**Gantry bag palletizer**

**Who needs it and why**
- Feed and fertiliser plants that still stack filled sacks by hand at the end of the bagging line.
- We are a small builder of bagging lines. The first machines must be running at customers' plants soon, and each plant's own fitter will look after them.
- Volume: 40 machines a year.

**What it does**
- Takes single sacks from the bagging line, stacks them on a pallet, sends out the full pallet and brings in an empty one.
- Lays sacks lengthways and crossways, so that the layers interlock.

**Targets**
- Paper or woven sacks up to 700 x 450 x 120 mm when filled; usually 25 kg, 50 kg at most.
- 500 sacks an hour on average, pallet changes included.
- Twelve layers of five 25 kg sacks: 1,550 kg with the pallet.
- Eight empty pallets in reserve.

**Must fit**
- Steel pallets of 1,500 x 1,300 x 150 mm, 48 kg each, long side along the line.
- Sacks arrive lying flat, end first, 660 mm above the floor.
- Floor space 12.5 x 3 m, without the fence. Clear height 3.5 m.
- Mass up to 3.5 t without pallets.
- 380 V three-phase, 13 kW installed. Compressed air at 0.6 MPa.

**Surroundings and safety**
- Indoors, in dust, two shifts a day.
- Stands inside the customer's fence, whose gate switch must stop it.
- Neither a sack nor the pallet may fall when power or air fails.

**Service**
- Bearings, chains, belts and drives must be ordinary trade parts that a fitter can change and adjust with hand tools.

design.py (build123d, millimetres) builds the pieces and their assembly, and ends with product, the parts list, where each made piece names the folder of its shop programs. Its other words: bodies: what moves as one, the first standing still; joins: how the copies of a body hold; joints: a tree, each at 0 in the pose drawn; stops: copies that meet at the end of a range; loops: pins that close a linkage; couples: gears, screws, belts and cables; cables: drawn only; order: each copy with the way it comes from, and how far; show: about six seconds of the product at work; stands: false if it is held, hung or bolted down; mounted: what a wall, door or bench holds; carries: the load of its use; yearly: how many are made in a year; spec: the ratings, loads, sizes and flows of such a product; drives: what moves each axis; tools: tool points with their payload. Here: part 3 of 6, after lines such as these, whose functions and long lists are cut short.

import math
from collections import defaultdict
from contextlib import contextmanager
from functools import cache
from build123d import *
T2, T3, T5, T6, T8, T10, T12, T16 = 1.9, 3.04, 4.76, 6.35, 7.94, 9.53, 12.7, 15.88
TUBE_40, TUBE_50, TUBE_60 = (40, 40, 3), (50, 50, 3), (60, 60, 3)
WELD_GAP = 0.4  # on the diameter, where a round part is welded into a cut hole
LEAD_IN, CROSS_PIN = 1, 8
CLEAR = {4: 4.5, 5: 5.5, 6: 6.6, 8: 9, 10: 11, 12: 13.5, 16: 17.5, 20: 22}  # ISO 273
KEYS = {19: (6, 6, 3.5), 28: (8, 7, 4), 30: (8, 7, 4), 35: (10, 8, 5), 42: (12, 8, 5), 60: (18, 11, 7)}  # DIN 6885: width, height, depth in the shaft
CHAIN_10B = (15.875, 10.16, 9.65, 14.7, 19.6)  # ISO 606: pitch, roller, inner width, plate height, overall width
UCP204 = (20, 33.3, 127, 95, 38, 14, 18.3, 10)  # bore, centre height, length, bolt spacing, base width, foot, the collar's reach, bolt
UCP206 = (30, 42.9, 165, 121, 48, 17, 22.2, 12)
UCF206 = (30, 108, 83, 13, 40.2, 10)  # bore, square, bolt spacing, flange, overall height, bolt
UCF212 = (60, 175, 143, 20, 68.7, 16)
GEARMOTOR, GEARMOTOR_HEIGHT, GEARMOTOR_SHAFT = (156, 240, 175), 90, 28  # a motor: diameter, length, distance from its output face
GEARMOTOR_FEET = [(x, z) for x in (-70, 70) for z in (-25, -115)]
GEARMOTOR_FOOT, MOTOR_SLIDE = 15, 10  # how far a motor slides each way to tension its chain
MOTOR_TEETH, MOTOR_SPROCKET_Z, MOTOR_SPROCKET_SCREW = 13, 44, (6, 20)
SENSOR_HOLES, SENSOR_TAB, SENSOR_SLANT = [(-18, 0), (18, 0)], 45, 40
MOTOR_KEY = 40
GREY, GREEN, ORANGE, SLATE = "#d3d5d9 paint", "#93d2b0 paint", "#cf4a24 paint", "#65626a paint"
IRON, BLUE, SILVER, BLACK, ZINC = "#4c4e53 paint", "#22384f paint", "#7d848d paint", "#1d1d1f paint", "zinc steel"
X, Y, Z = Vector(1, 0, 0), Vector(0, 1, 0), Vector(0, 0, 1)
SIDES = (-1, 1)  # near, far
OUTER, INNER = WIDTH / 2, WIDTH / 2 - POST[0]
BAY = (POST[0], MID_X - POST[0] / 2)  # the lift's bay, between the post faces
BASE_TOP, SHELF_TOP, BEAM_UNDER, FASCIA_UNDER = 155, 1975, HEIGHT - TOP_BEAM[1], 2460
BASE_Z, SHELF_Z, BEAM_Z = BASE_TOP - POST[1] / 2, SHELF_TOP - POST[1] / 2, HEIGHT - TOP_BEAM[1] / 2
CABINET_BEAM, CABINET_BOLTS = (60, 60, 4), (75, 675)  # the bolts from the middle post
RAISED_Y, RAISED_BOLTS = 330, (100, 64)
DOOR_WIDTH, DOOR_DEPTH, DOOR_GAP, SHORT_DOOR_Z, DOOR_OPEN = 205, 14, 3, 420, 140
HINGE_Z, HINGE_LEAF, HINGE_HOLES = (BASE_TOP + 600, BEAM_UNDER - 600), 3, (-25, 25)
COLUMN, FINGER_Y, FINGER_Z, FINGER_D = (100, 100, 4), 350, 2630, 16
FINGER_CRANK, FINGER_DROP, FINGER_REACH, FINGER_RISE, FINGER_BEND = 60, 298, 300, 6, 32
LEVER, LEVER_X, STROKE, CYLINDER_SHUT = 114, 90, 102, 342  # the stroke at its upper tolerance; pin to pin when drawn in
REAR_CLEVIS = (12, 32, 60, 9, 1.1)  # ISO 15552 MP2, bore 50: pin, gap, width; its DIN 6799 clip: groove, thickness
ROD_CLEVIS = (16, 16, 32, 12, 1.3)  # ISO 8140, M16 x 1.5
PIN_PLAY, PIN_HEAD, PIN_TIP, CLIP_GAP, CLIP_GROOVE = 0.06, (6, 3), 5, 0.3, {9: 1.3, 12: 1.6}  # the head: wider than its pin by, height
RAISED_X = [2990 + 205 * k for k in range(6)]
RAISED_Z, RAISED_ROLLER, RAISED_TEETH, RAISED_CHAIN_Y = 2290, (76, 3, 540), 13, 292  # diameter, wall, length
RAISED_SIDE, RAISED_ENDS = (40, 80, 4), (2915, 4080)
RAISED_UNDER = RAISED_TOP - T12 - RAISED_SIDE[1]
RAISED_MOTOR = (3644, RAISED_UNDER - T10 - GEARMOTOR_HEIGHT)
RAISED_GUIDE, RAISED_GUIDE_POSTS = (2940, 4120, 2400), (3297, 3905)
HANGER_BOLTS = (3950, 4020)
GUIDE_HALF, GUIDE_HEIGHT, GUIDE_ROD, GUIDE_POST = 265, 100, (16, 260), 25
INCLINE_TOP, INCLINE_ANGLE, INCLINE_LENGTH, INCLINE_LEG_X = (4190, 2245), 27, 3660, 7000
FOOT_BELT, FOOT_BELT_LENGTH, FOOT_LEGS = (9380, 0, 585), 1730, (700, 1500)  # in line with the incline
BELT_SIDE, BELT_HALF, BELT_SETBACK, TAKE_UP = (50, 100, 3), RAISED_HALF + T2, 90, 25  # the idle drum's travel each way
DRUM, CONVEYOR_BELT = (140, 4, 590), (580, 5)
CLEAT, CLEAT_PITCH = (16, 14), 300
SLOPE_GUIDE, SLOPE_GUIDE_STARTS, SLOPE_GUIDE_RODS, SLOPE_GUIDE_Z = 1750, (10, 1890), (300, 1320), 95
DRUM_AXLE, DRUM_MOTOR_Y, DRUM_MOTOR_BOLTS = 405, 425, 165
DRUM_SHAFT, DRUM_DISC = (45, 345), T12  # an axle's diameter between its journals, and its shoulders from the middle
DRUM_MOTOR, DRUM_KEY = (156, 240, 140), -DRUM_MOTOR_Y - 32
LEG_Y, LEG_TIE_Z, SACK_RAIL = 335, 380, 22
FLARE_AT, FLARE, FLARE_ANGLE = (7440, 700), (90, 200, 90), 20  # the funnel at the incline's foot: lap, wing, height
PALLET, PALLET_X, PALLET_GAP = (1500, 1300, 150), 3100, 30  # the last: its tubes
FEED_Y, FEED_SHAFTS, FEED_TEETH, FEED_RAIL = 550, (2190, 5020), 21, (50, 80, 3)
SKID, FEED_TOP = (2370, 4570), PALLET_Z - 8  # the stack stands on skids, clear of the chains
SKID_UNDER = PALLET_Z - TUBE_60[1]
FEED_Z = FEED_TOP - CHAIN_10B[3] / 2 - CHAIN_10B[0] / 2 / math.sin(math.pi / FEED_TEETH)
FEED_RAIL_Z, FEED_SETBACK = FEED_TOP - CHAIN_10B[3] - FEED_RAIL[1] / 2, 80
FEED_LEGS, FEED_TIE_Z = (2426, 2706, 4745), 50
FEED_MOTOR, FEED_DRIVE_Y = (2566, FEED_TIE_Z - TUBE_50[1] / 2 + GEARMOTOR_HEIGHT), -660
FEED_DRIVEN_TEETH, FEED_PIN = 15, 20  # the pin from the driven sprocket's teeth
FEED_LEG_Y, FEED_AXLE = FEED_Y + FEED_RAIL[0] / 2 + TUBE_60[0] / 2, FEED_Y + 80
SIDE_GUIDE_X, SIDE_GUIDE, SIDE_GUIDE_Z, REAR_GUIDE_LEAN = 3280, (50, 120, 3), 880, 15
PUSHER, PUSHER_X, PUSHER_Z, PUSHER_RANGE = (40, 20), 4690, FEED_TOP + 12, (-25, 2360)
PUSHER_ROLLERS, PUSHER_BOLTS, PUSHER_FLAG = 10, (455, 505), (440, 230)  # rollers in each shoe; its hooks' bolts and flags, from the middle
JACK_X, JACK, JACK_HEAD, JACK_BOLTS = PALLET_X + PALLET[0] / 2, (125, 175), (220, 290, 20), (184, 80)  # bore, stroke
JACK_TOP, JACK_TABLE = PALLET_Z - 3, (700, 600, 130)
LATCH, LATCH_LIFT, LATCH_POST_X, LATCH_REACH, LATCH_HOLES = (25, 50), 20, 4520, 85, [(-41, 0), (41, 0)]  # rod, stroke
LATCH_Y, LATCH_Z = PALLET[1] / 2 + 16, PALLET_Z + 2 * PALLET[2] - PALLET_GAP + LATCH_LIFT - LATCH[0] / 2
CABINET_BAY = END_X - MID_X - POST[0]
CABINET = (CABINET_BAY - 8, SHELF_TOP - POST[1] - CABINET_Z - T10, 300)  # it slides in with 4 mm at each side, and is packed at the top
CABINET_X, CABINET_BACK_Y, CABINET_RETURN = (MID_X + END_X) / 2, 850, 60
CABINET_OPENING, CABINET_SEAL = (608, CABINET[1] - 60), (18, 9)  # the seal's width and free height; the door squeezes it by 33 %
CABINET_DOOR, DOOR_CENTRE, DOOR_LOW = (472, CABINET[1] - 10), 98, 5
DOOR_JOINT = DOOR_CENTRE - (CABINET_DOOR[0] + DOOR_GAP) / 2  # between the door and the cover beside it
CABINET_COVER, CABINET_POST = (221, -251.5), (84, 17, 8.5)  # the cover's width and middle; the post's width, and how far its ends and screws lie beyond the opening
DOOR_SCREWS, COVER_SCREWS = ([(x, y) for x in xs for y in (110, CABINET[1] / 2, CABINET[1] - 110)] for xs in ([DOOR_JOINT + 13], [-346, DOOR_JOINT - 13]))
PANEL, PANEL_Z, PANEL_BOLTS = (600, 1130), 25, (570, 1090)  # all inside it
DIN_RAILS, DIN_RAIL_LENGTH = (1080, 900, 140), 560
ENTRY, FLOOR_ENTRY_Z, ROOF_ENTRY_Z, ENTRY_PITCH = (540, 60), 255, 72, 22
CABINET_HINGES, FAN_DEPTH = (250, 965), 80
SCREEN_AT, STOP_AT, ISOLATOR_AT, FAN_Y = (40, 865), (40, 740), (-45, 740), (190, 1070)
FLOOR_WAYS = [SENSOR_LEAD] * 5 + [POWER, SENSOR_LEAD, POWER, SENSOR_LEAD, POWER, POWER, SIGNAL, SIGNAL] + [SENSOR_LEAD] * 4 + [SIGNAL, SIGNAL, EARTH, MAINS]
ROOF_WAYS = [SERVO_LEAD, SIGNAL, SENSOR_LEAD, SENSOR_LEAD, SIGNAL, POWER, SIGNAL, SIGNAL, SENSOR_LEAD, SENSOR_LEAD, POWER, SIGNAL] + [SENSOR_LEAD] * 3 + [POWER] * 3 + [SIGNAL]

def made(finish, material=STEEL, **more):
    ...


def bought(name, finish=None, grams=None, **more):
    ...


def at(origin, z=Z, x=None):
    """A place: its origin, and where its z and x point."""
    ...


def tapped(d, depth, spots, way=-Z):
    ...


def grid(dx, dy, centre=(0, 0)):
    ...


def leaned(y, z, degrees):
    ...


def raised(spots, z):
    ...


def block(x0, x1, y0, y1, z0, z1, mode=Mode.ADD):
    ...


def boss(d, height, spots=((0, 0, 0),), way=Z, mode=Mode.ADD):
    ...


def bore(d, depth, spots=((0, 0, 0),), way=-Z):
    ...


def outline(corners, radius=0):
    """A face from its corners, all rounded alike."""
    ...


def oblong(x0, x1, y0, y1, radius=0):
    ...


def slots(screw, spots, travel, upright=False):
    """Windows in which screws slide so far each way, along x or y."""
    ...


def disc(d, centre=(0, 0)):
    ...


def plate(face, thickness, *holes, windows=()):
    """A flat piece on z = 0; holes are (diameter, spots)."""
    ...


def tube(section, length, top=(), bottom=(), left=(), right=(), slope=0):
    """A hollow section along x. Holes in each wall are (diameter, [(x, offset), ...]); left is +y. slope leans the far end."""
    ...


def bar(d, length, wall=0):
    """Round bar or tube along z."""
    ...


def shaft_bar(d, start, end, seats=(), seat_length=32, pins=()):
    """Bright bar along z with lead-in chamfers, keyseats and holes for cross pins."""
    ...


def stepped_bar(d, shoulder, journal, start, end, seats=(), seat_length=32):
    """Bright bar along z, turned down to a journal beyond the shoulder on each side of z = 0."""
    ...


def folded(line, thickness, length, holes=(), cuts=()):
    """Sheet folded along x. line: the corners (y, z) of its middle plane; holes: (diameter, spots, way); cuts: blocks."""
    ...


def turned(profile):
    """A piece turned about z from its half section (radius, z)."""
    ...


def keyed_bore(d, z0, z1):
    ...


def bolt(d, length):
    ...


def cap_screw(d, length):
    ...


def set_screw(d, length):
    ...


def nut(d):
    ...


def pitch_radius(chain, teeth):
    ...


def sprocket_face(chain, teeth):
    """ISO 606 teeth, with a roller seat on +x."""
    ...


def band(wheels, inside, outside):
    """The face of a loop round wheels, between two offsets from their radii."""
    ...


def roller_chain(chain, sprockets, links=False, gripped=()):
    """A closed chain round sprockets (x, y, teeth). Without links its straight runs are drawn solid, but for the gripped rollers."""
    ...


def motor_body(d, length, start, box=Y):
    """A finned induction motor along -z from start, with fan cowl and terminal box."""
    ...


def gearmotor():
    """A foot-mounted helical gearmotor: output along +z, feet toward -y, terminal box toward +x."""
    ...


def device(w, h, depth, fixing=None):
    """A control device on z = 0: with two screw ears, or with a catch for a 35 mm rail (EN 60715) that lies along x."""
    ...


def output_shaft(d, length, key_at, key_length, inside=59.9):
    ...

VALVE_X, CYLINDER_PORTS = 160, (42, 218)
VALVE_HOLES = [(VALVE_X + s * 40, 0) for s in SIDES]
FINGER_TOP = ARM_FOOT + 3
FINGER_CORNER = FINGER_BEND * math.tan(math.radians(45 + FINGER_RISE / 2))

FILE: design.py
@made(GREY, "structural steel S355")
def make_finger():
    """In the plane x = 0, from the height of its shaft; the tip points toward -y. The stalled cylinder gives 280 MPa in one finger, a 50 kg sack 31."""
    knee, lead = Vector(0, 0, -FINGER_DROP), Vector(0, *leaned(-1, 0, -FINGER_RISE))
    with BuildPart() as part:
        with BuildLine():
            Line(Z * FINGER_TOP, knee + Z * FINGER_CORNER)
            TangentArc(knee + Z * FINGER_CORNER, knee + lead * FINGER_CORNER, tangent=-Z)
            Line(knee + lead * FINGER_CORNER, knee + lead * FINGER_REACH)
        with BuildSketch(Plane.XY.offset(FINGER_TOP)):
            Circle(FINGER_D / 2)
        sweep()
        chamfer(part.faces().filter_by(GeomType.PLANE).edges(), 1.5)
    return part.part


CYLINDER = "pneumatic cylinder ISO 15552, 50 x 100, cushioned, with MP2 rear clevis, ISO 8140 rod clevis and two reed switches"


def fork(clevis, z0, z1, eye, reach):
    pin, gap, width = clevis[:3]
    block(-width / 2, width / 2, -pin, pin, z0, z1)
    block(-gap / 2, gap / 2, -pin, pin, eye - reach, eye + reach, Mode.SUBTRACT)
    bore(pin, width, [(width / 2, 0, eye)], -X)


@bought(CYLINDER, "aluminium", 1500)
def make_finger_cylinder():
    """Along z from its rear pin."""
    with BuildPart() as part:
        fork(REAR_CLEVIS, -12, 27, 0, 16)
        extrude(Pos(0, 0, 18) * oblong(-32, 32, -32, 32, 6), amount=39)
        extrude(Pos(0, 0, 57) * oblong(-29, 29, -29, 29, 12), amount=146)
        extrude(Pos(0, 0, 203) * oblong(-32, 32, -32, 32, 6), amount=30)
        boss(40, 29, [(0, 0, 233)])
        boss(14, 12, [(0, 32, z) for z in CYLINDER_PORTS], Y)  # throttle fittings
        for z in (70, 170):
            block(-4, 4, 29, 35, z, z + 24)  # reed switches
        bore(50.1, STROKE + 30, [(0, 0, 64)], Z)
        bore(20.1, 70, [(0, 0, 262)])
    return part.part


@bought(CYLINDER, "chrome", 900)
def make_finger_piston():
    with BuildPart() as part:
        fork(ROD_CLEVIS, CYLINDER_SHUT - 64, CYLINDER_SHUT + 19, CYLINDER_SHUT, 32)
        boss(20, CYLINDER_SHUT - 64 - 64, [(0, 0, 64)])
        boss(50, 30, [(0, 0, 64)])
    return part.part


def clevis_pin(clevis):
    d, _, width, root, _ = clevis
    with BuildPart() as part:
        boss(d - PIN_PLAY, width + PIN_TIP)
        chamfer(part.edges().sort_by(Axis.Z)[-1], 0.5)
        boss(d + PIN_HEAD[0], PIN_HEAD[1], way=-Z)
        bore(d, CLIP_GROOVE[root], [(0, 0, width + CLIP_GAP)], Z)
        boss(root, CLIP_GROOVE[root], [(0, 0, width + CLIP_GAP)])
    return part.part


def e_clip(clevis, outside):
    root, thickness = clevis[3:]
    mouth = [(0, 0.42 * root), (0.45 * root, 0.42 * root), (outside, 0.7 * root)]
    return plate(disc(outside), thickness, (root, [(0, 0)]), windows=[outline(mouth + [(x, -y) for x, y in mouth[::-1]])])


@made("steel", "steel C45")
def make_clevis_pin():
    return clevis_pin(REAR_CLEVIS)


@made("steel", "steel C45")
def make_rod_pin():
    return clevis_pin(ROD_CLEVIS)


@bought("DIN6799 9")
def make_pin_clip():
    return e_clip(REAR_CLEVIS, 18.5)


@bought("DIN6799 12")
def make_rod_pin_clip():
    return e_clip(ROD_CLEVIS, 23)


def manifold():
    with BuildPart() as part:
        block(-48, 48, -30, 30, 0, 20)
        for x in (-14, 14):
            block(x - 11, x + 11, -62, 62, 20, 52)
        bore(CLEAR[5], 20, [(x - VALVE_X, y, 20) for x, y in VALVE_HOLES])
    return part.part


@bought("valve manifold, two bistable 5/2 solenoid valves 24 V with pilot check valves, G1/4", "aluminium", 800)
def make_valve_bank():
    return manifold()


# ---------------------------------------------------------------- raised conveyor
@made(GREY)
def make_raised_side():
    holes = [(CLEAR[10], [(x - RAISED_ENDS[0], 0) for x in HANGER_BOLTS])]
    return tube(RAISED_SIDE, RAISED_ENDS[1] - RAISED_ENDS[0], left=holes, right=holes)


@made(GREY)
def make_bearing_strip():
    with BuildPart() as part:
        block(0, RAISED_ENDS[1] - RAISED_ENDS[0], -UCP204[4] / 2, UCP204[4] / 2, -T12 / 2, T12 / 2)
        bore(10, T12, [(x + k * UCP204[3] / 2 - RAISED_ENDS[0], 0, T12 / 2) for x in RAISED_X for k in SIDES])
    return part.part


@made(GREY)
def make_hanger_nut_plate():
    half = (HANGER_BOLTS[1] - HANGER_BOLTS[0]) / 2
    return plate(oblong(-half - 20, half + 20, -20, 20, 4), T10, (10, [(-half, 0), (half, 0)]))


@made(ZINC)
def make_hanger_shim():
    """It fills the gap with which the incline's hangers pass over the raised sides."""
    half = (HANGER_BOLTS[1] - HANGER_BOLTS[0]) / 2
    return plate(oblong(-half - 20, half + 20, -20, 20, 4), T2, (CLEAR[10], [(-half, 0), (half, 0)]))


@made(GREY)
def make_raised_tie():
    return tube(TUBE_40, 2 * RAISED_Y - RAISED_SIDE[0])


@made(GREY)
def make_raised_leg():
    return tube(TUBE_50, RAISED_UNDER - SHELF_Z + 55)


@made(GREY)
def make_raised_flange():
    return plate(oblong(-68, 68, -56, 56, 6), T12, (CLEAR[12], grid(*RAISED_BOLTS)))


@made(GREY)
def make_raised_gusset():
    return plate(outline([(12, 0), (280, 0), (280, -15), (15, -280), (0, -280), (0, -12)], 2), T6)


@made(GREY)
def make_raised_motor_plate():
    edge, face = RAISED_Y + 10, MOTOR_SPROCKET_Z - RAISED_CHAIN_Y
    half = [(45, -edge), (45, face - 12), (98, face - 12), (98, face + 145), (45, face + 200), (45, edge)]
    return plate(outline(half + [(-x, y) for x, y in half[::-1]], 4), T10, windows=slots(10, [(x, face - z) for x, z in GEARMOTOR_FEET], MOTOR_SLIDE))


@made(SLATE)
def make_raised_roller_tube():
    return bar(RAISED_ROLLER[0], RAISED_ROLLER[2], RAISED_ROLLER[1])


@made(SLATE)
def make_raised_roller_disc():
    return plate(disc(RAISED_ROLLER[0] - 2 * RAISED_ROLLER[1] - WELD_GAP), T5, (UCP204[0] + WELD_GAP, [(0, 0)]), (5, [(23, 0)]))


@made(SLATE, "structural steel S355")
def make_raised_roller_axle():
    return shaft_bar(UCP204[0], 0, 2 * RAISED_Y + 44)


@made(SLATE, "structural steel S355")
def make_raised_sprocket():
    return plate(sprocket_face(CHAIN_10B, RAISED_TEETH), T8, (UCP204[0] + WELD_GAP, [(0, 0)]))


@bought("roller chain 10B-1, 39 links with one offset link", "blackened steel", 590)
def make_raised_chain():
    return roller_chain(CHAIN_10B, [(0, 0, RAISED_TEETH), (RAISED_X[0] - RAISED_X[1], 0, RAISED_TEETH)])


@bought("roller chain 10B-1, 68 links", "blackened steel", 1000)
def make_raised_motor_chain():
    return roller_chain(CHAIN_10B, [(0, 0, MOTOR_TEETH), (RAISED_MOTOR[0] - RAISED_X[-1], RAISED_Z - RAISED_MOTOR[1], RAISED_TEETH)])


@bought("helical geared motor 0.75 kW 380 V, 11:1, foot mounted", SILVER, 16000)
def make_raised_gearmotor():
    return gearmotor()


@bought("helical geared motor 0.75 kW 380 V, 11:1, foot mounted", "steel", 500)
def make_raised_gearmotor_shaft():
    return output_shaft(GEARMOTOR_SHAFT, 50, 25, MOTOR_KEY)


def sack_guide(length):
    return folded([(25, GUIDE_HEIGHT), (T3 / 2, GUIDE_HEIGHT), (T3 / 2, 0)], T3, length)


@made(GREEN)
def make_raised_guide():
    return sack_guide(RAISED_GUIDE[1] - RAISED_GUIDE[0])


@made(GREEN)
def make_slope_guide():
    return sack_guide(SLOPE_GUIDE)


@made(GREEN)
def make_guide_flare():
    """x is its height; the lap lies on the guide's face z = 0, and the wing opens toward z."""
    lap, wing, height = FLARE
    y, z = leaned(wing, 0, FLARE_ANGLE)
    return folded([(0, -T3 / 2), (lap, -T3 / 2), (lap + y, z - T3 / 2)], T3, height)


@made(GREEN)
def make_guide_rod():
    return bar(GUIDE_ROD[0], GUIDE_ROD[1])


@made(GREEN)
def make_short_guide_rod():
    return bar(GUIDE_ROD[0], GUIDE_ROD[1] / 2)


@made(GREEN)
def make_guide_post():
    """z = 0 is the rod's axis; a bolt in the top clamps the rod."""
    with BuildPart() as part:
        block(-GUIDE_POST / 2, GUIDE_POST / 2, -GUIDE_POST / 2, GUIDE_POST / 2, -210, 24)
        bore(GUIDE_ROD[0] + 0.5, GUIDE_POST, [(0, GUIDE_POST / 2, 0)], -Y)
        bore(8, 24, [(0, 0, 24)])
    return part.part


# ---------------------------------------------------------------- belt conveyors
@made("#b9b6ae paint")
def make_incline_side():
    return tube(BELT_SIDE, INCLINE_LENGTH - 2 * BELT_SETBACK)


@made("#b9b6ae paint")
def make_foot_belt_side():
    return tube(BELT_SIDE, FOOT_BELT_LENGTH - 2 * BELT_SETBACK)


@made("#b9b6ae paint")
def make_belt_tie():
    return tube(TUBE_40, 2 * (BELT_HALF - BELT_SIDE[0]))


def slider_bed(length):
    half, top = BELT_HALF - BELT_SIDE[0] - T2 / 2, DRUM[0] / 2 - T2 / 2
    return folded([(-half, 25), (-half, top), (half, top), (half, 25)], T2, length)


INCLINE_BED, FOOT_BED = (INCLINE_LENGTH - 2 * BELT_SETBACK) / 2, FOOT_BELT_LENGTH - 2 * BELT_SETBACK


@made("#b9b6ae paint")
def make_incline_bed():
    return slider_bed(INCLINE_BED)


@made("#b9b6ae paint")
def make_foot_belt_bed():
    return slider_bed(FOOT_BED)


def take_up_plate(heel, *holes):
    """The bearing slides in its slots; the axle goes into the fork from the end."""
    nose = -UCF206[2] / 2 - TAKE_UP - 18
    face = outline([(180, -45), (180, 45), (110, 60), (nose, 60), (nose, -60), *heel, (110, -60)], 4)
    fork = oblong(2 * nose, TAKE_UP + 19, -19, 19, 17)
    return plate(face, T10, *holes, windows=slots(10, grid(UCF206[2], UCF206[2]), TAKE_UP) + [fork])


@made("#b9b6ae paint")
def make_take_up_plate():
    return take_up_plate([])


def on_slope(x, z):
    return tuple(Vector(x - INCLINE_TOP[0], z - INCLINE_TOP[1]).rotate(Axis.Z, INCLINE_ANGLE))[:2]


HANGER_Z = RAISED_UNDER + RAISED_SIDE[1] / 2


@made(GREEN)
def make_incline_hanger():
    heel = [on_slope(x, HANGER_Z + z) for x, z in ((4060, 36), (HANGER_BOLTS[0] - 28, 36), (HANGER_BOLTS[0] - 28, -36), (4110, -52))]
    return take_up_plate(heel, (CLEAR[10], [on_slope(x, HANGER_Z) for x in HANGER_BOLTS]))


@made("#b9b6ae paint")
def make_jack_lug():
    return plate(oblong(-15, 15, -6.5, 22, 1), T10, (10, [(0, 8)]))


@made("#b9b6ae paint")
def make_drive_plate():
    face = outline([(-180, 45), (-180, -45), (-60, -104), (60, -104), (92, -50), (92, 50), (60, 104), (-60, 104)], 6)
    slot = oblong(-19, 19, -120, 19, 17)
    return plate(face, T10, (10, grid(UCF206[2], UCF206[2]) + DRUM_MOTOR_SPOTS), windows=[slot])


DRUM_MOTOR_SPOTS = [leaned(DRUM_MOTOR_BOLTS / 2, 0, a) for a in (-20, 90, 200)]


@made(SLATE)
def make_drum_tube():
    return bar(DRUM[0], DRUM[2], DRUM[1])


@made(SLATE)
def make_drum_disc():
    return plate(disc(DRUM[0] - 2 * DRUM[1] - WELD_GAP), DRUM_DISC, (DRUM_SHAFT[0] + WELD_GAP, [(0, 0)]), (13, [(48, 0)]))


@made(SLATE, "structural steel S355")
def make_drum_axle():
    return stepped_bar(*DRUM_SHAFT, UCF206[0], -DRUM_AXLE, DRUM_AXLE)


@made(SLATE, "structural steel S355")
def make_drive_axle():
    return stepped_bar(*DRUM_SHAFT, UCF206[0], -DRUM_MOTOR_Y - 60, DRUM_AXLE, [DRUM_KEY])


@made(ZINC)
def make_motor_spacer():
    return bar(20, DRUM_MOTOR_Y - BELT_HALF - T10, 4.5)


DRUM_DRIVE = "helical geared motor 1.1 kW 380 V, 24:1, with brake, flange and hollow shaft 30"

@bought(DRUM_DRIVE, BLUE, 19000)
def make_drum_gearmotor():
    with BuildPart() as part:
        boss(196, 12, way=-Z)
        boss(128, 125, way=-Z)
        boss(160, 20, [(0, 0, -120)], -Z)
        motor_body(*DRUM_MOTOR, X)
        bore(50.1, 80)
        bore(CLEAR[10], 12, raised(DRUM_MOTOR_SPOTS, 0))
    return part.part


@bought(DRUM_DRIVE, "steel", 750)
def make_drum_gearmotor_sleeve():
    with BuildPart() as part:
        boss(50, 79.9, way=-Z)
        keyed_bore(30, -60, 0)
    return part.part


def conveyor_belt(length, cleats):
    radius = DRUM[0] / 2
    with BuildPart() as part:
        extrude(band([(0, 0, radius), (length, 0, radius)], 0, CONVEYOR_BELT[1]), amount=CONVEYOR_BELT[0] / 2, both=True)
        for x in range(CLEAT_PITCH // 2, length, CLEAT_PITCH) if cleats else ():
            for side in SIDES:
                block(x - CLEAT[0] / 2, x + CLEAT[0] / 2, side * (radius + 1), side * (radius + CONVEYOR_BELT[1] + CLEAT[1]), -CONVEYOR_BELT[0] / 2, CONVEYOR_BELT[0] / 2)
    return part.part


@bought("cleated rubber conveyor belt 580 x 5, 7720 round, with hinged clips and a pin", "#22231c rubber", 30000, material="rubber")
def make_incline_belt():
    """Both belts are drawn stretched by 0.5 %, with the take-up at half its travel."""
    return conveyor_belt(INCLINE_LENGTH, True)


@bought("rubber conveyor belt 580 x 5, 3880 round, with hinged clips and a pin", "#22231c rubber", 13500, material="rubber")
def make_foot_belt():
    return conveyor_belt(FOOT_BELT_LENGTH, False)


INCLINE_LEG = INCLINE_TOP[1] - (INCLINE_LEG_X - INCLINE_TOP[0]) * math.tan(math.radians(INCLINE_ANGLE)) - BELT_SIDE[1] / 2 / math.cos(math.radians(INCLINE_ANGLE)) - T6


@made(GREEN)
def make_incline_leg():
    return tube(TUBE_60, INCLINE_LEG, slope=-INCLINE_ANGLE)


@made(GREY)
def make_leg_tie():
    return tube(TUBE_40, 2 * LEG_Y - TUBE_60[0])


@made(GREEN)
def make_leg_foot():
    return plate(oblong(-80, 80, -45, 45, 8), T6, (CLEAR[12], [(-58, 0), (58, 0)]))


@made("#b9b6ae paint")
def make_foot_belt_leg():
    return tube(TUBE_40, FOOT_BELT[2] - BELT_SIDE[1] / 2 - T6)


@made("#b9b6ae paint")
def make_sack_rail():
    return bar(SACK_RAIL, 1150)


@made("#b9b6ae paint")
def make_sack_rail_post():
    return bar(SACK_RAIL, 690)


STOP_BOX_AT, STOP_BOX_HOLES = (7440, 855), [(-85, 0), (85, 0)]


@made("#b9b6ae paint")
def make_stop_box_plate():
    face = outline([(-255, -150), (-190, -183), (-150, -115), (105, -115), (105, 105), (-105, 105), (-105, -30)], 4)
    return plate(face, T6, (6, STOP_BOX_HOLES))


@bought("local control box IP65 with two-channel emergency stop", "#b4b2ab paint", 2600)
def make_stop_box():
    with BuildPart() as part:
        extrude(oblong(-72, 72, -105, 105, 8), amount=120)
        block(-98, 98, -14, 14, 0, 3)
        boss(24, 22, [(0, 45, 120)])
        boss(40, 12, [(0, 45, 142)])
        boss(24, 20, [(0, -105, 60)], -Y)
        bore(CLEAR[6], 3, raised(STOP_BOX_HOLES, 3))
    return part.part


# ---------------------------------------------------------------- pallet magazine
@made(GREY)
def make_feed_rail():
    return tube(FEED_RAIL, FEED_SHAFTS[1] - FEED_SHAFTS[0] - 2 * FEED_SETBACK)


@made(GREY)
def make_feed_leg():
    return tube(TUBE_60, SKID_UNDER - T6)


@made(GREY)
def make_pallet_skid():
    return tube(TUBE_60, SKID[1] - SKID[0])


@made(GREY)
def make_feed_foot():
    return plate(oblong(-45, 45, -45, 80, 8), T6, (CLEAR[12], [(0, 56)]))


@made(GREY)
def make_feed_tie():
    return tube(TUBE_50, 2 * FEED_LEG_Y - TUBE_60[0])


@made(GREY)
def make_feed_motor_plate():
    wide = (FEED_LEGS[1] - FEED_LEGS[0]) / 2 + 10
    half = [(wide - 45, -5), (wide - 45, 45), (wide, 45), (wide, 145)]
    return plate(outline(half + [(-x, y) for x, y in half[::-1]], 5), T10, windows=slots(10, [(x, -z) for x, z in GEARMOTOR_FEET], MOTOR_SLIDE))


@made(GREY)
def make_feed_bearing_plate():
    face = outline([(-60, -58), (160, -58), (160, 46), (80, 46), (60, 58), (-60, 58)], 4)
    return plate(face, T10, (10, grid(UCF206[2], UCF206[2])), windows=[oblong(-80, 19, -19, 19, 17)])


@made(GREY)
def make_feed_take_up_plate():
    face = outline([(-160, -58), (76, -58), (76, 58), (-72, 58), (-92, 46), (-160, 46)], 4)
    return plate(face, T10, windows=slots(10, grid(UCF206[2], UCF206[2]), 16) + [oblong(-35, 90, -19, 19, 17)])


@made(IRON, "structural steel S355")
def make_feed_tail_shaft():
    return bar(UCF206[0], 2 * FEED_AXLE)


FEED_PIN_Z = FEED_AXLE - FEED_DRIVE_Y + FEED_PIN


@made(IRON, "structural steel S355")
def make_feed_head_shaft():
    with BuildPart() as part:
        boss(UCF206[0], FEED_PIN_Z + 14)
        bore(CROSS_PIN, UCF206[0], [(UCF206[0] / 2, 0, FEED_PIN_Z)], -X)
    return part.part


@bought("sprocket 10B, 15 teeth, bore 30, hub cross-drilled 8", "blackened steel", 420)
def make_pinned_sprocket():
    with BuildPart() as part:
        extrude(sprocket_face(CHAIN_10B, FEED_DRIVEN_TEETH), amount=CHAIN_10B[2] * 0.47, both=True)
        boss(48, FEED_PIN + 12)
        bore(UCF206[0] + 0.02, 50, [(0, 0, 40)])
        bore(CROSS_PIN, 48, [(24, 0, FEED_PIN)], -X)
    return part.part


@made(IRON, "structural steel S355")
def make_feed_sprocket():
    return plate(sprocket_face(CHAIN_10B, FEED_TEETH), T8, (UCF206[0] + WELD_GAP, [(0, 0)]))


FEED_R = pitch_radius(CHAIN_10B, FEED_TEETH)
SHOE_ROLLERS = [12 + k * CHAIN_10B[0] for k in range(PUSHER_ROLLERS)]  # from the pusher's face


@bought("roller chain 10B-1, 378 links", "blackened steel", 5600)
def make_feed_chain():
    gripped = [(PUSHER_X - FEED_SHAFTS[0] + x, FEED_R) for x in SHOE_ROLLERS]
    return roller_chain(CHAIN_10B, [(0, 0, FEED_TEETH), (FEED_SHAFTS[1] - FEED_SHAFTS[0], 0, FEED_TEETH)], gripped=gripped)


@bought("roller chain 10B-1, 68 links", "blackened steel", 900)
def make_feed_motor_chain():
    return roller_chain(CHAIN_10B, [(0, 0, MOTOR_TEETH), (FEED_SHAFTS[0] - FEED_MOTOR[0], FEED_Z - FEED_MOTOR[1], FEED_DRIVEN_TEETH)])


@made(ORANGE, "structural steel S355")
def make_pusher_bar():
    with BuildPart() as part:
        Box(2 * FEED_Y + 36, *PUSHER)
        bore(8, PUSHER[0], [(s * x, -PUSHER[0] / 2, 0) for s in SIDES for x in PUSHER_BOLTS], Y)
    return part.part


@made(ORANGE, "structural steel S355")
def make_pusher_shoe():
    """A rack that trails on the chain's rollers; y = 0 is their pitch line."""
    radius = CHAIN_10B[1] / 2
    seats = [oblong(x - radius - 0.2, x + radius + 0.2, -20, radius, radius) for x in SHOE_ROLLERS]
    return plate(oblong(1.5, SHOE_ROLLERS[-1] + 10.5, -radius, PUSHER_Z - FEED_Z - FEED_R, 1), T5, windows=seats)


@made(ORANGE)
def make_pusher_hook():
    """It runs beside and under the rail, and keeps the shoe in the chain; its foot is the switches' flag."""
    side, under, (flag, foot) = FEED_Y - FEED_RAIL[0] / 2 - 2, FEED_RAIL_Z - FEED_RAIL[1] / 2 - 1, PUSHER_FLAG
    top = PUSHER_Z + PUSHER[1] + 3
    face = outline([(flag, top), (side, top), (side, under), (side + 15, under), (side + 15, under - 10), (flag + 25, foot), (flag - 20, foot), (flag, under)], 1)
    return plate(face, T10, (CLEAR[8], [(x, PUSHER_Z + PUSHER[1] / 2) for x in PUSHER_BOLTS]))


@made(GREY)
def make_pusher_stop():
    return plate(oblong(0, 40, -25, 25, 2), T10)


JACK_NAME = "guided pneumatic cylinder 125 x 175, foot mounted, with two guide rods and three reed switches"
JACK_BODY, JACK_PISTON = JACK_TOP - T10 - JACK_HEAD[2] - 8, 70


@bought(JACK_NAME, "aluminium", 21000)
def make_stack_jack():
    with BuildPart() as part:
        extrude(oblong(-100, 100, -190, 190, 10), amount=16)
        extrude(oblong(-75, 75, -145, 145, 16), amount=JACK_BODY)
        bore(CLEAR[12], 16, raised(grid(160, 340), 16))
        bore(JACK[0] + 0.1, JACK[1] + 40, [(0, 0, JACK_PISTON)], Z)
        bore(36.1, JACK_BODY - JACK_PISTON, [(0, 0, JACK_BODY)])
        bore(30.1, JACK_BODY - 20, [(0, s * 110, JACK_BODY) for s in SIDES])
    return part.part


@bought(JACK_NAME, "steel", 14000)
def make_stack_jack_ram():
    length, width, height = JACK_HEAD
    head = JACK_TOP - T10 - height
    with BuildPart() as part:
        extrude(Pos(0, 0, head) * oblong(-length / 2, length / 2, -width / 2, width / 2, 10), amount=height)
        boss(JACK[0], 40, [(0, 0, JACK_PISTON)])
        boss(36, head - JACK_PISTON, [(0, 0, JACK_PISTON)])
        boss(30, head - 30, [(0, s * 110, 30) for s in SIDES])
        bore(CLEAR[10], height, raised(grid(*JACK_BOLTS), head), Z)
    return part.part


@made(IRON)
def make_jack_table():
    """A cross under the pallet's middle runner and rib."""
    x, y, arm = (size / 2 for size in JACK_TABLE)
    half = [(x, -arm / 2), (x, arm / 2), (arm * 2, arm), (arm, arm * 2), (arm / 2, y), (-arm / 2, y), (-arm, arm * 2), (-arm * 2, arm)]
    return plate(outline(half + [(-a, -b) for a, b in half], 10), T10, (10, grid(*JACK_BOLTS)))


LATCH_NAME = "pneumatic stopper cylinder 50 x 50, rod 25, for 1.5 kN side load, with front flange and reed switch"


@bought(LATCH_NAME, "#4c4e53 paint", 1100)
def make_latch_cylinder():
    with BuildPart() as part:
        extrude(oblong(-50, 50, -32, 32, 6), amount=-10)
        extrude(oblong(-32, 32, -32, 32, 6), amount=-115)
        boss(40, T10)
        bore(50.1, LATCH[1] + 20, [(0, 0, -30)])
        bore(LATCH[0] + 0.1, 45, [(0, 0, T10)])
        bore(CLEAR[6], 10, raised(LATCH_HOLES, 0))
    return part.part


@bought(LATCH_NAME, "chrome", 550)
def make_latch_rod():
    back, tip, r = -LATCH[1] - 50, T10 + 6, LATCH[0] / 2
    return turned([(0, back), (25, back), (25, back + 20), (r, back + 20), (r, tip - 3), (r - 3, tip), (0, tip)])


@made(IRON)
def make_latch_plate():
    return plate(oblong(TUBE_50[0] / 2 - LATCH_REACH, 55, -36, 36, 3), T10, (40.5, [(0, 0)]), (6, LATCH_HOLES))


@made(IRON)
def make_latch_post():
    return tube(TUBE_50, LATCH_Z + 45 - SKID_UNDER + 60)


@made(GREY)
def make_valve_pad():
    return plate(oblong(-50, 50, -20, 20, 4), T12, (5, [(x - VALVE_X, y) for x, y in VALVE_HOLES]))


@bought("valve manifold, a 5/3 and a bistable 5/2 solenoid valve 24 V with pilot check valves, G1/4", "aluminium", 850)
def make_magazine_valves():
    return manifold()


@made(GREY)
def make_guide_outrigger():
    return tube(TUBE_50, PALLET[1] / 2 + 10 - FEED_Y - FEED_RAIL[0] / 2)


@made(GREY)
def make_guide_upright():
    return tube(TUBE_50, SIDE_GUIDE_Z + SIDE_GUIDE[1] / 2 - SKID_UNDER + 60)


@made(GREEN)
def make_side_guide():
    return tube(SIDE_GUIDE, 350)


@made(GREEN)
def make_rear_guide():
    return tube(TUBE_50, 290)


@bought("steel tube pallet 1500 x 1300 x 150", "#37333b paint", 48000, prop=True)
def make_pallet():
    length, width, height = PALLET
    t = PALLET_GAP
    with BuildPart() as part:
        for z, rows, ribs in ((0, 3, 3), (height - t, 9, 3)):
            for k in range(rows):
                y = (width - 50) * (k / (rows - 1) - 0.5)
                block(0, length, y - 25, y + 25, z, z + t)
            for k in range(ribs):
                x = (length - 50) * k / (ribs - 1)
                block(x, x + 50, -width / 2, width / 2, z, z + t)
        for x in (0, length / 2 - 25, length - 50):
            for y in (-width / 2, -25, width / 2 - 50):
                block(x, x + 50, y, y + 50, t, height - t)
    return part.part


# ---------------------------------------------------------------- control cabinet
CABINET_PIN = DOOR_CENTRE + CABINET_DOOR[0] / 2 + DOOR_GAP / 2
DEVICES = {  # width, height, depth
    "Lift inverter": (150, 240, 170), "Carriage servo drive": (90, 200, 180), "Cross servo drive": (60, 170, 160), "Main breaker": (80, 130, 80),
    "Conveyor inverter": (72, 142, 135), "Power supply": (63, 125, 120), "Plc": (170, 100, 80), "Io module": (66, 100, 80),
    "Safety relay": (45, 99, 115), "Contactor": (45, 85, 100), "Branch breaker": (54, 82, 78), "Terminal strip": (410, 60, 52),
    "Control breaker": (36, 82, 78), "Tray inverter": (72, 142, 150), "Supply terminals": (56, 60, 60), "Brake contactor": (45, 70, 80),
}
DRIVES = [("Lift inverter", -215, 640), ("Carriage servo drive", -60, 640), ("Cross servo drive", 50, 640), ("Tray inverter", 140, 640), ("Main breaker", 240, 640)]
DRIVES += [("Conveyor inverter", -246 + 82 * k, 350) for k in range(7)]
DRIVE_EARS = [(x, y + s * (DEVICES[name][1] / 2 + 10)) for name, x, y in DRIVES for s in SIDES]
RAIL_DEVICES = [("Power supply", -235, 0), ("Plc", -110, 0), ("Io module", 15, 0), ("Io module", 85, 0), ("Safety relay", 160, 0), ("Control breaker", 208, 0), ("Control breaker", 246, 0)]
RAIL_DEVICES += [("Contactor", 205, 1), ("Contactor", 255, 1), ("Supply terminals", -236, 2), ("Terminal strip", 10, 2), ("Brake contactor", 242, 2)]
RAIL_DEVICES += [("Branch breaker", -250 + 56 * k, 1) for k in range(8)]
DIN_HOLES = [(x, y) for y in DIN_RAILS for x in (-272, 272)]
SCREEN_HOLES, FAN_HOLES = grid(200, 140), grid(180, 180)


@made("#a9abae paint")
def make_cabinet_shell():
    half, back, front = CABINET[0] / 2 - T2 / 2, T2 / 2, CABINET[2] - T2 / 2
    lip = CABINET[0] / 2 - CABINET_RETURN
    return folded([(-lip, front), (-half, front), (-half, back), (half, back), (half, front), (lip, front)], T2, CABINET[1] - 2 * T3)


ENTRY_SCREWS = grid(ENTRY[0] - 20, 36)


def cabinet_end(entry):
    bolts = [(x - CABINET_BAY / 2, INNER + 30 - CABINET_BACK_Y) for x in CABINET_BOLTS]
    window = oblong(25 - ENTRY[0] / 2, ENTRY[0] / 2 - 25, entry - 18, entry + 18, 8)
    return plate(oblong(-CABINET[0] / 2, CABINET[0] / 2, 0, CABINET[2], 5), T3, (CLEAR[8], bolts), (CLEAR[5], [(x, y + entry) for x, y in ENTRY_SCREWS]), windows=[window])


@made("#a9abae paint")
def make_cabinet_floor():
    return cabinet_end(FLOOR_ENTRY_Z)


@made("#a9abae paint")
def make_cabinet_roof():
    return cabinet_end(ROOF_ENTRY_Z)


@made("#a9abae paint")
def make_panel_boss():
    with BuildPart() as part:
        boss(20, PANEL_Z - T2)
        bore(8, PANEL_Z, way=Z)
    return part.part


@made("#a9abae paint")
def make_seal_frame():
    x, y = (size / 2 for size in CABINET_OPENING)
    half, reach = CABINET_POST[0] / 2 + 0.5, CABINET_POST[1] + 0.5
    recess = oblong(DOOR_JOINT - half, DOOR_JOINT + half, -y - reach, y + reach)  # for the post's ends
    return plate(oblong(-x - 20, x + 20, -CABINET[1] / 2, CABINET[1] / 2, 4), T8, windows=[oblong(-x, x, -y, y, 4), recess])


@made("#a9abae paint")
def make_post_lug():
    """It stands on the cabinet's floor or hangs from its roof, behind the seal frame."""
    return plate(oblong(-55, 55, 0, 26, 2), T8, (5, [(0, (CABINET[1] - CABINET_OPENING[1]) / 2 - CABINET_POST[2] - T3)]))


@made("#a9abae paint")
def make_cabinet_post():
    """Door and cover meet on it; it comes out to let the mounting panel through."""
    width, reach, screw = CABINET_POST
    x, y = width / 2, CABINET_OPENING[1] / 2
    bosses = [(a - DOOR_JOINT, b - CABINET[1] / 2) for a, b in DOOR_SCREWS + COVER_SCREWS[3:]]
    return plate(oblong(-x, x, -y - reach, y + reach), T8, (CLEAR[5], [(0, s * (y + screw)) for s in SIDES]), (16 + WELD_GAP, bosses))


@made("#a9abae paint")
def make_hinge_pad():
    with BuildPart() as part:
        Box(76, 20, T16)
        bore(4, T16, [(x, 0, T16 / 2) for x in HINGE_HOLES])
    return part.part


@made("#a9abae paint")
def make_door_boss():
    with BuildPart() as part:
        boss(16, T16 - T2)
        bore(6, T16, way=Z)
    return part.part


@made("#a9abae paint")
def make_cabinet_door():
    width, height = CABINET_DOOR
    spot = lambda x, y: (y - DOOR_LOW, DOOR_CENTRE - x, -T2 / 2)
    holes = [(CLEAR[6], [spot(*p) for p in DOOR_SCREWS], Z), (22.5, [spot(*STOP_AT), spot(*ISOLATOR_AT)], Z), (176, [spot(40, y) for y in FAN_Y], Z)]
    holes += [(CLEAR[4], [spot(x + SCREEN_AT[0], y + SCREEN_AT[1]) for x, y in SCREEN_HOLES] + [spot(x + 40, y + fan) for x, y in FAN_HOLES for fan in FAN_Y], Z)]
    x, y, _ = spot(*SCREEN_AT)
    edge = width / 2 - T2 / 2
    return folded([(-edge, -DOOR_DEPTH), (-edge, -T2 / 2), (width / 2, -T2 / 2)], T2, height, holes, [(x - 62, x + 62, y - 91, y + 91, -5, 5)])


@made("#a9abae paint")
def make_cabinet_cover():
    width, middle = CABINET_COVER
    edge = width / 2 - T2 / 2
    holes = [(CLEAR[6], [(y - DOOR_LOW, middle - x, -T2 / 2) for x, y in COVER_SCREWS], Z)]
    return folded([(-width / 2, -T2 / 2), (edge, -T2 / 2), (edge, -DOOR_DEPTH)], T2, CABINET_DOOR[1], holes)


@made("#a9abae paint")
def make_door_stiffener():
    with BuildPart() as part:
        Box(360, 5, 25)
    return part.part


@made("#a9abae paint")
def make_edge_stiffener():
    with BuildPart() as part:
        Box(5, CABINET_OPENING[1] - 40, 25)
    return part.part


def seal_ring(x0, x1):
    """A ring of foam; its inner edges lie at x0 and x1."""
    width, height = CABINET_SEAL
    y = CABINET_OPENING[1] / 2 + 1
    return plate(oblong(x0 - width, x1 + width, -y - width, y + width, width + 4), height, windows=[oblong(x0, x1, -y, y, 4)])


@bought("self-adhesive foam door seal 18 x 9", "#2a2a2c rubber", 60, material="foam")
def make_door_seal():
    return seal_ring(DOOR_JOINT + CABINET_POST[0] / 2 - 1, CABINET_OPENING[0] / 2 + 1)


@bought("self-adhesive foam cover seal 18 x 9", "#2a2a2c rubber", 50, material="foam")
def make_cover_seal():
    return seal_ring(-CABINET_OPENING[0] / 2 - 1, DOOR_JOINT - CABINET_POST[0] / 2 + 1)


@made(ZINC)
def make_mounting_panel():
    middle = CABINET[1] / 2
    face = oblong(-PANEL[0] / 2, PANEL[0] / 2, middle - PANEL[1] / 2, middle + PANEL[1] / 2, 4)
    return plate(face, T5, (CLEAR[8], grid(*PANEL_BOLTS, (0, middle))), (5, DRIVE_EARS + DIN_HOLES))


@bought("top-hat rail 35 x 7.5 to EN 60715, 560 long", "zinc steel", 190)
def make_din_rail():
    half = [(12.5, 1), (12.5, 7.5), (17.5, 7.5), (17.5, 6.5), (13.5, 6.5), (13.5, 0)]
    with BuildPart() as part:
        extrude(Plane.YZ * outline(half + [(-y, z) for y, z in half[::-1]]), amount=DIN_RAIL_LENGTH / 2 + 10, both=True)
        bore(CLEAR[5], 1, [(x, 0, 1) for x, _ in DIN_HOLES[:2]])
    return part.part


@bought("inverter 4 kW 380 V, 9.5 A, with heat sink, fan, encoder input, brake chopper, brake output and safe torque off", "#303236 plastic", 3000)
def make_lift_inverter():
    return device(*DEVICES["Lift inverter"], 5)


@bought("servo drive 2 kW 380 V, 6.5 A, 19 A peak, with safe torque off and dynamic brake", "#303236 plastic", 2300)
def make_carriage_servo_drive():
    return device(*DEVICES["Carriage servo drive"], 5)


@bought("servo drive 0.75 kW 380 V, 2.6 A, 8 A peak, with safe torque off and dynamic brake", "#303236 plastic", 1300)
def make_cross_servo_drive():
    return device(*DEVICES["Cross servo drive"], 5)


@bought("moulded-case circuit breaker 3-pole 40 A", "#d9d9d4 plastic", 800)
def make_main_breaker():
    return device(*DEVICES["Main breaker"], 5)


@bought("inverter 1.5 kW 380 V, 3.8 A, with heat sink, fan and brake relay", "#45484e plastic", 950)
def make_conveyor_inverter():
    return device(*DEVICES["Conveyor inverter"], 5)


@bought("positioning inverter 1.5 kW 380 V, 3.8 A, with heat sink, fan, encoder input, brake relay and safe torque off", "#303236 plastic", 1100)
def make_tray_inverter():
    return device(*DEVICES["Tray inverter"], 5)


@bought("power supply 380 V to 24 V 10 A, rail mounted", "aluminium", 900)
def make_power_supply():
    return device(*DEVICES["Power supply"])


@bought("PLC 24 V, 24 inputs, 16 outputs, two pulse axes, rail mounted", "#3b4149 plastic", 550)
def make_plc():
    return device(*DEVICES["Plc"])


@bought("PLC extension, 8 inputs and 8 relay outputs, rail mounted", "#3b4149 plastic", 200)
def make_io_module():
    return device(*DEVICES["Io module"])


@bought("two-channel safety relay 24 V, three instant and three 0.5 s delayed contacts, rail mounted", "#e2c416 plastic", 250)
def make_safety_relay():
    return device(*DEVICES["Safety relay"])


@bought("contactor 3-pole 38 A, 24 V coil, rail mounted", "#d9d9d4 plastic", 450)
def make_contactor():
    return device(*DEVICES["Contactor"])


@bought("contactor 3-pole 9 A, 24 V coil, rail mounted", "#d9d9d4 plastic", 230)
def make_brake_contactor():
    return device(*DEVICES["Brake contactor"])


@bought("miniature circuit breaker 3-pole C16, rail mounted", "#e9e9e4 plastic", 330)
def make_branch_breaker():
    return device(*DEVICES["Branch breaker"])


@bought("miniature circuit breaker 2-pole C10, rail mounted", "#e9e9e4 plastic", 220)
def make_control_breaker():
    return device(*DEVICES["Control breaker"])


@bought("terminal block strip, 66 ways 4 mm2 with earth terminals, rail mounted", "#9a9da0 plastic", 750)
def make_terminal_strip():
    return device(*DEVICES["Terminal strip"])


@bought("shrouded terminal block, 5 ways 10 mm2 57 A with earth terminal, rail mounted", "#d8b416 plastic", 160)
def make_supply_terminals():
    return device(*DEVICES["Supply terminals"])


def ways(diameters):
    """The ways of a gland plate: place and cable diameter."""
    return [((k - (len(diameters) - 1) / 2) * ENTRY_PITCH, d) for k, d in enumerate(diameters)]


def gland_plate(diameters):
    face = oblong(-ENTRY[0] / 2, ENTRY[0] / 2, -ENTRY[1] / 2, ENTRY[1] / 2, 6)
    return plate(face, 14, (CLEAR[5], ENTRY_SCREWS), *((d + 0.2, [(x, 0)]) for x, d in ways(diameters)))


@bought("gland plate with seal and 21 strain-relief grommets", "#26282c plastic", 450)
def make_floor_gland_plate():
    return gland_plate(FLOOR_WAYS)


@bought("gland plate with seal and 19 strain-relief grommets", "#26282c plastic", 450)
def make_roof_gland_plate():
    return gland_plate(ROOF_WAYS)


@bought("touch screen 7 inch, 24 V", "#202226 plastic", 900, threads=tapped(4, 8, raised(SCREEN_HOLES, 0), Z))
def make_touch_screen():
    with BuildPart() as part:
        extrude(oblong(-110, 110, -80, 80, 6), amount=10)
        block(-90, 90, -61, 61, -35, 0)
        block(-78, 78, -44, 44, 9, 10, Mode.SUBTRACT)
        bore(4, 8, raised(SCREEN_HOLES, 0), Z)
    return part.part


def filter_grille(depth):
    with BuildPart() as part:
        extrude(oblong(-102, 102, -102, 102, 6), amount=12)
        boss(175, depth, way=-Z)
        for y in range(-70, 71, 20):
            block(-80, 80, y - 5, y + 5, 4, 12, Mode.SUBTRACT)
        bore(4, 8, raised(FAN_HOLES, 0), Z)
    return part.part


@bought("filter fan 24 V 15 W, 160 m3/h, with seal", "#bfc1c3 plastic", 1200, threads=tapped(4, 8, raised(FAN_HOLES, 0), Z))
def make_filter_fan():
    return filter_grille(FAN_DEPTH)


@bought("outlet filter 204 x 204, with seal", "#bfc1c3 plastic", 450, threads=tapped(4, 8, raised(FAN_HOLES, 0), Z))
def make_outlet_filter():
    return filter_grille(10)


COLLAR = [{"male": True, "d": 22, "pitch": 1.5, "from": (0, 0, 0), "to": (0, 0, -16)}]


@bought("emergency stop button 22 mm, two break contacts", "#c8201a plastic", 45, threads=COLLAR)
def make_stop_button():
    return turned([(0, -50), (10, -50), (10, -16), (11, -16), (11, 0), (15, 0), (15, 16), (20, 16), (20, 26), (14, 31), (0, 32)])


@bought("lockable isolator 3-pole 40 A, 22 mm fixing", "#d8b416 plastic", 130, threads=COLLAR)
def make_isolator():
    with BuildPart() as part:
        add(turned([(0, -60), (10, -60), (10, -16), (11, -16), (11, 0), (32, 0), (32, 14), (0, 14)]))
        block(-7, 7, -30, 30, 14, 34)
    return part.part


@bought("ring nut M22 x 1.5", "#26282c plastic", 3, threads=[{"male": False, "d": 22, "pitch": 1.5, "from": (0, 0, 0), "to": (0, 0, 7)}])
def make_ring_nut():
    return bar(30, 7, 4)


@bought("braking resistor 75 ohm 800 W in a perforated case", "#8d8f90 paint", 3500)
def make_braking_resistor():
    with BuildPart() as part:
        block(-155, 155, -55, 55, 0, 80)
        block(-185, 185, -20, 20, 0, 3)
        for x in range(-130, 131, 26):
            block(x - 3, x + 3, -40, 40, 77, 80, Mode.SUBTRACT)
        bore(CLEAR[5], 3, [(-170, 0, 3), (170, 0, 3)])
    return part.part


@bought("air filter regulator G1/2 with gauge and 24 V dump valve", "aluminium", 1200)
def make_air_set():
    with BuildPart() as part:
        block(-42, 42, -18, 18, 0, 4)
        block(-20, 20, -30, 30, 0, 40)
        block(-45, 45, -30, 30, 30, 85)
        boss(48, 120, [(0, -30, 58)], -Y)
        boss(42, 60, [(0, 30, 58)], Y)
        boss(42, 22, [(0, 0, 85)])
        bore(CLEAR[6], 85, [(-30, 0, 4), (30, 0, 4)])
        block(-40, -21, -9, 9, 4, 85, Mode.SUBTRACT)
        block(21, 40, -9, 9, 4, 85, Mode.SUBTRACT)
    return part.part


# ---------------------------------------------------------------- fasteners
# Screws and nuts are grade 8.8 and fitted with medium-strength threadlocker
@bought("ISO4017 M8x16")
def make_bolt_m8x16():
    return bolt(8, 16)


@bought("ISO4017 M8x20")
def make_bolt_m8x20():
    return bolt(8, 20)


@bought("ISO4017 M8x25")
def make_bolt_m8x25():
    return bolt(8, 25)


@bought("ISO4017 M8x30")
def make_bolt_m8x30():
    return bolt(8, 30)


@bought("ISO4017 M10x25")
def make_bolt_m10x25():
    return bolt(10, 25)


@bought("ISO4017 M10x30")
def make_bolt_m10x30():
    return bolt(10, 30)


@bought("ISO4017 M10x35")
def make_bolt_m10x35():
    return bolt(10, 35)


@bought("ISO4017 M10x45")
def make_bolt_m10x45():
    return bolt(10, 45)


@bought("ISO4017 M10x60")
def make_bolt_m10x60():
    return bolt(10, 60)


@bought("ISO4017 M10x90")
def make_bolt_m10x90():
    return bolt(10, 90)


@bought("ISO4017 M12x25")
def make_bolt_m12x25():
    return bolt(12, 25)


@bought("ISO4017 M12x30")
def make_bolt_m12x30():
    return bolt(12, 30)


@bought("ISO4017 M12x45")
def make_bolt_m12x45():
    return bolt(12, 45)


@bought("ISO4017 M12x70")
def make_bolt_m12x70():
    return bolt(12, 70)


@bought("ISO4017 M12x85")
def make_bolt_m12x85():
    return bolt(12, 85)


@bought("ISO4017 M16x35")
def make_bolt_m16x35():
    return bolt(16, 35)


@bought("ISO4017 M20x120")
def make_bolt_m20x120():
    return bolt(20, 120)


@bought("ISO4017 M20x160")
def make_bolt_m20x160():
    return bolt(20, 160)


@bought("ISO4762 M4x8")
def make_cap_screw_m4x8():
    return cap_screw(4, 8)


@bought("ISO4762 M4x25")
def make_cap_screw_m4x25():
    return cap_screw(4, 25)


@bought("ISO4762 M5x6")
def make_cap_screw_m5x6():
    return cap_screw(5, 6)


@bought("ISO4762 M5x10")
def make_cap_screw_m5x10():
    return cap_screw(5, 10)


@bought("ISO4762 M5x12")
def make_cap_screw_m5x12():
    return cap_screw(5, 12)


@bought("ISO4762 M5x25")
def make_cap_screw_m5x25():
    return cap_screw(5, 25)


@bought("ISO4762 M5x30")
def make_cap_screw_m5x30():
    return cap_screw(5, 30)


@bought("ISO4762 M6x10")
def make_cap_screw_m6x10():
    return cap_screw(6, 10)


@bought("ISO4762 M6x12")
def make_cap_screw_m6x12():
    return cap_screw(6, 12)


@bought("ISO4762 M6x14")
def make_cap_screw_m6x14():
    return cap_screw(6, 14)


@bought("ISO4762 M6x16")
def make_cap_screw_m6x16():
    return cap_screw(6, 16)


@bought("ISO4762 M6x20")
def make_cap_screw_m6x20():
    return cap_screw(6, 20)


@bought("ISO4762 M6x25")
def make_cap_screw_m6x25():
    return cap_screw(6, 25)


@bought("ISO4762 M8x16")
def make_cap_screw_m8x16():
    return cap_screw(8, 16)


@bought("ISO4762 M8x20")
def make_cap_screw_m8x20():
    return cap_screw(8, 20)


@bought("ISO4762 M8x25")
def make_cap_screw_m8x25():
    return cap_screw(8, 25)


@bought("ISO4762 M8x30")
def make_cap_screw_m8x30():
    return cap_screw(8, 30)


@bought("ISO4762 M8x90")
def make_cap_screw_m8x90():
    return cap_screw(8, 90)


@bought("ISO4032 M5")
def make_nut_m5():
    return nut(5)


@bought("ISO4032 M10")
def make_nut_m10():
    return nut(10)


@bought("ISO4032 M12")
def make_nut_m12():
    return nut(12)


@bought("ISO4032 M16")
def make_nut_m16():
    return nut(16)


@bought("ISO4032 M20")
def make_nut_m20():
    return nut(20)


@bought("ISO4026 M4x4")
def make_set_screw_m4x4():
    return set_screw(4, 4)


@bought("ISO4026 M6x8")
def make_set_screw_m6x8():
    return set_screw(6, 8)


@bought("ISO4026 M6x16")
def make_set_screw_m6x16():
    return set_screw(6, 16)


@bought("ISO4026 M8x12")
def make_set_screw_m8x12():
    return set_screw(8, 12)


@bought("ISO4026 M8x20")
def make_set_screw_m8x20():
    return set_screw(8, 20)


@bought("ISO4026 M10x16")
def make_set_screw_m10x16():
    return set_screw(10, 16)


# ---------------------------------------------------------------- where each copy goes, what holds it, and when it is fitted
places, bodies = defaultdict(list), defaultdict(list, frame=[])
joins, joints, couples, drives, loops, stops, cables, mounted, order = [], [], [], [], [], [], [], [], []
open_steps, open_bodies = [order], ["frame"]


def copy(name, place, body=None, **held):
    places[name].append(place)
    label = f"{name}-{len(places[name])}"
    bodies[body or open_bodies[-1]].append(label)
    for kind, others in held.items():
        joins.extend([label, other, kind] for other in ([others] if isinstance(others, str) else others))
    return label


def step(labels, come=Z, travel=150, **more):
    """come: the way it comes from, a list of moves outward from its place, or a word for what is closed in place."""
    if isinstance(come, str):
        way = {"in_place": come}
    elif isinstance(come, list):
        way = {"path": [tuple(move) for move in come]}
    else:
        way = {"from": tuple(come), "travel": travel}
    open_steps[-1].append({"put": list(labels), **way, **more})


def put(name, place, come=Z, travel=150, body=None, **held):
    step([label := copy(name, place, body, **held)], come, travel)
    return label


@contextmanager
def group(name, come=Z, travel=300):
    """What is fitted inside is built aside first."""
    open_steps.append([])
    yield
    steps = open_steps.pop()
    open_steps[-1].append({"group": name, "steps": steps})
    step(["@" + name], come, travel)


@contextmanager
def moving(body):
    open_bodies.append(body)
    yield
    open_bodies.pop()


def point(place, local):
    return (place * Pos(Vector(local))).position


def way(place, local):
    return point(place, local) - place.position


def across(x, y, z, side=1):
    """A place whose z runs across the line, toward that side, and whose y points up."""
    return at((x, y, z), side * Y, -side * X)


def screws(name, place, spots, head=Z, out=(), singly=False, **more):
    """Screws or nuts at spots of a place; head: the side they come from; out: their further way, where they are hemmed in."""
    first = way(place, head) * (int(name.rpartition("x")[2]) + 5 if "x" in name else 25)
    labels = [copy(name, place * at(spot, head)) for spot in spots]
    for some in [[label] for label in labels] if singly else [labels]:
        step(some, [first, *out], **more)
    return labels


def joint(name, kind, origin, axis, on=None, **more):
    joints.append({"name": name, "type": kind, "on": on or open_bodies[-1], "moves": name, "at": tuple(Vector(origin)), "axis": tuple(axis), **more})


def unit(fixed, turning, place, body, come=Z, travel=150, **held):
    """A bought unit: its fixed part, and its moving part on another body."""
    pair = [copy(fixed, place), copy(turning, place, body, **held)]
    step(pair, come, travel)
    return pair


def housed(kind, place, body, come=None, travel=150):
    """A housed bearing slid on to its shaft, and the set screw that locks it there."""
    size = {"Pillow 204": UCP204, "Pillow 206": UCP206, "Flange 206": UCF206, "Flange 212": UCF212}[kind]
    style, number = kind.split()
    unit(f"{style} block {number}", f"{style} ring {number}", place, body, come or way(place, Z), travel)
    length = 16 if size[0] > 30 else 8
    with moving(body):
        screws(f"Set screw m6x{length}", place, [(0, size[0] / 2 + length, size[6 if style == "Pillow" else 4] - 4)], Y)


def sensor(name, place):
    """A sensor on the face z = 0 of a place; it looks along y."""
    label = put(name, place, way(place, Z), 30)
    screws("Cap screw m4x25", place, raised(SENSOR_HOLES, 18))
    return label


def tab(place, on, name="Sensor tab"):
    """The welded tab under a sensor's place; its root lies toward -x."""
    return put(name, place * Pos(0, 0, -T8), way(place, X), 30, weld=on)


def keyed(name, place, shaft, hub, screw, come, key_at=None, length=None):
    """A key, the hub that slides over it, and the set screw that bears on the key."""
    width, height, depth = KEYS[shaft]
    put(f"Key {shaft}", place * Pos(0, 0, screw[1] if key_at is None else key_at), way(place, X), 15)
    label = put(name, place, come, 100)
    length = length or {6: 8, 8: 12, 10: 16}[screw[0]]
    screws(f"Set screw m{screw[0]}x{length}", place, [(shaft / 2 - depth + height + length, 0, screw[1])], X)
    return label


def geared_motor(name, place, body, hub, diameter, screw, come, travel=400, strips=None):
    """A foot-mounted geared motor with its sprocket, bolted to the plate under it; on slots, to nut strips that come in that way."""
    joint(body, "hinge", place.position, way(place, Z))
    with group(body, come, travel):
        pair = unit(name, f"{name} shaft", place, body)
        with moving(body):
            wheel = keyed(hub, place, GEARMOTOR_SHAFT, diameter, screw, way(place, Z), 25)
    for x in sorted({x for x, _ in GEARMOTOR_FEET}) if strips else ():
        put("Motor nut strip", place * at((x, -GEARMOTOR_HEIGHT - T10, 0), -Y, X), strips)
    screws("Bolt m10x35" if strips else "Bolt m10x30", place, [(x, GEARMOTOR_FOOT - GEARMOTOR_HEIGHT, z) for x, z in GEARMOTOR_FEET], Y)
    return pair, wheel


def drive(name, by, rated, peak, speed, brake=False):
    drives.append({"joint": name, "by": list(by), "rated": rated, "peak": peak, "speed": speed, "brake": brake})


def couple(follows, driver, between, **more):
    couples.append({"follows": follows, "drive": driver, "between": list(between), **more})


def mirrored(x, y, z, side, thickness):
    """The place of an upright plate whose x runs with the line's and whose inner face lies at side * y."""
    return at((x, side * y + (thickness if side > 0 else 0), z), -Y, X)


DOORS = [(s, hand, BAY[hand < 0], bottom) for s in SIDES for hand, bottom in ((1, BASE_TOP + DOOR_GAP), (-1, SHORT_DOOR_Z))]
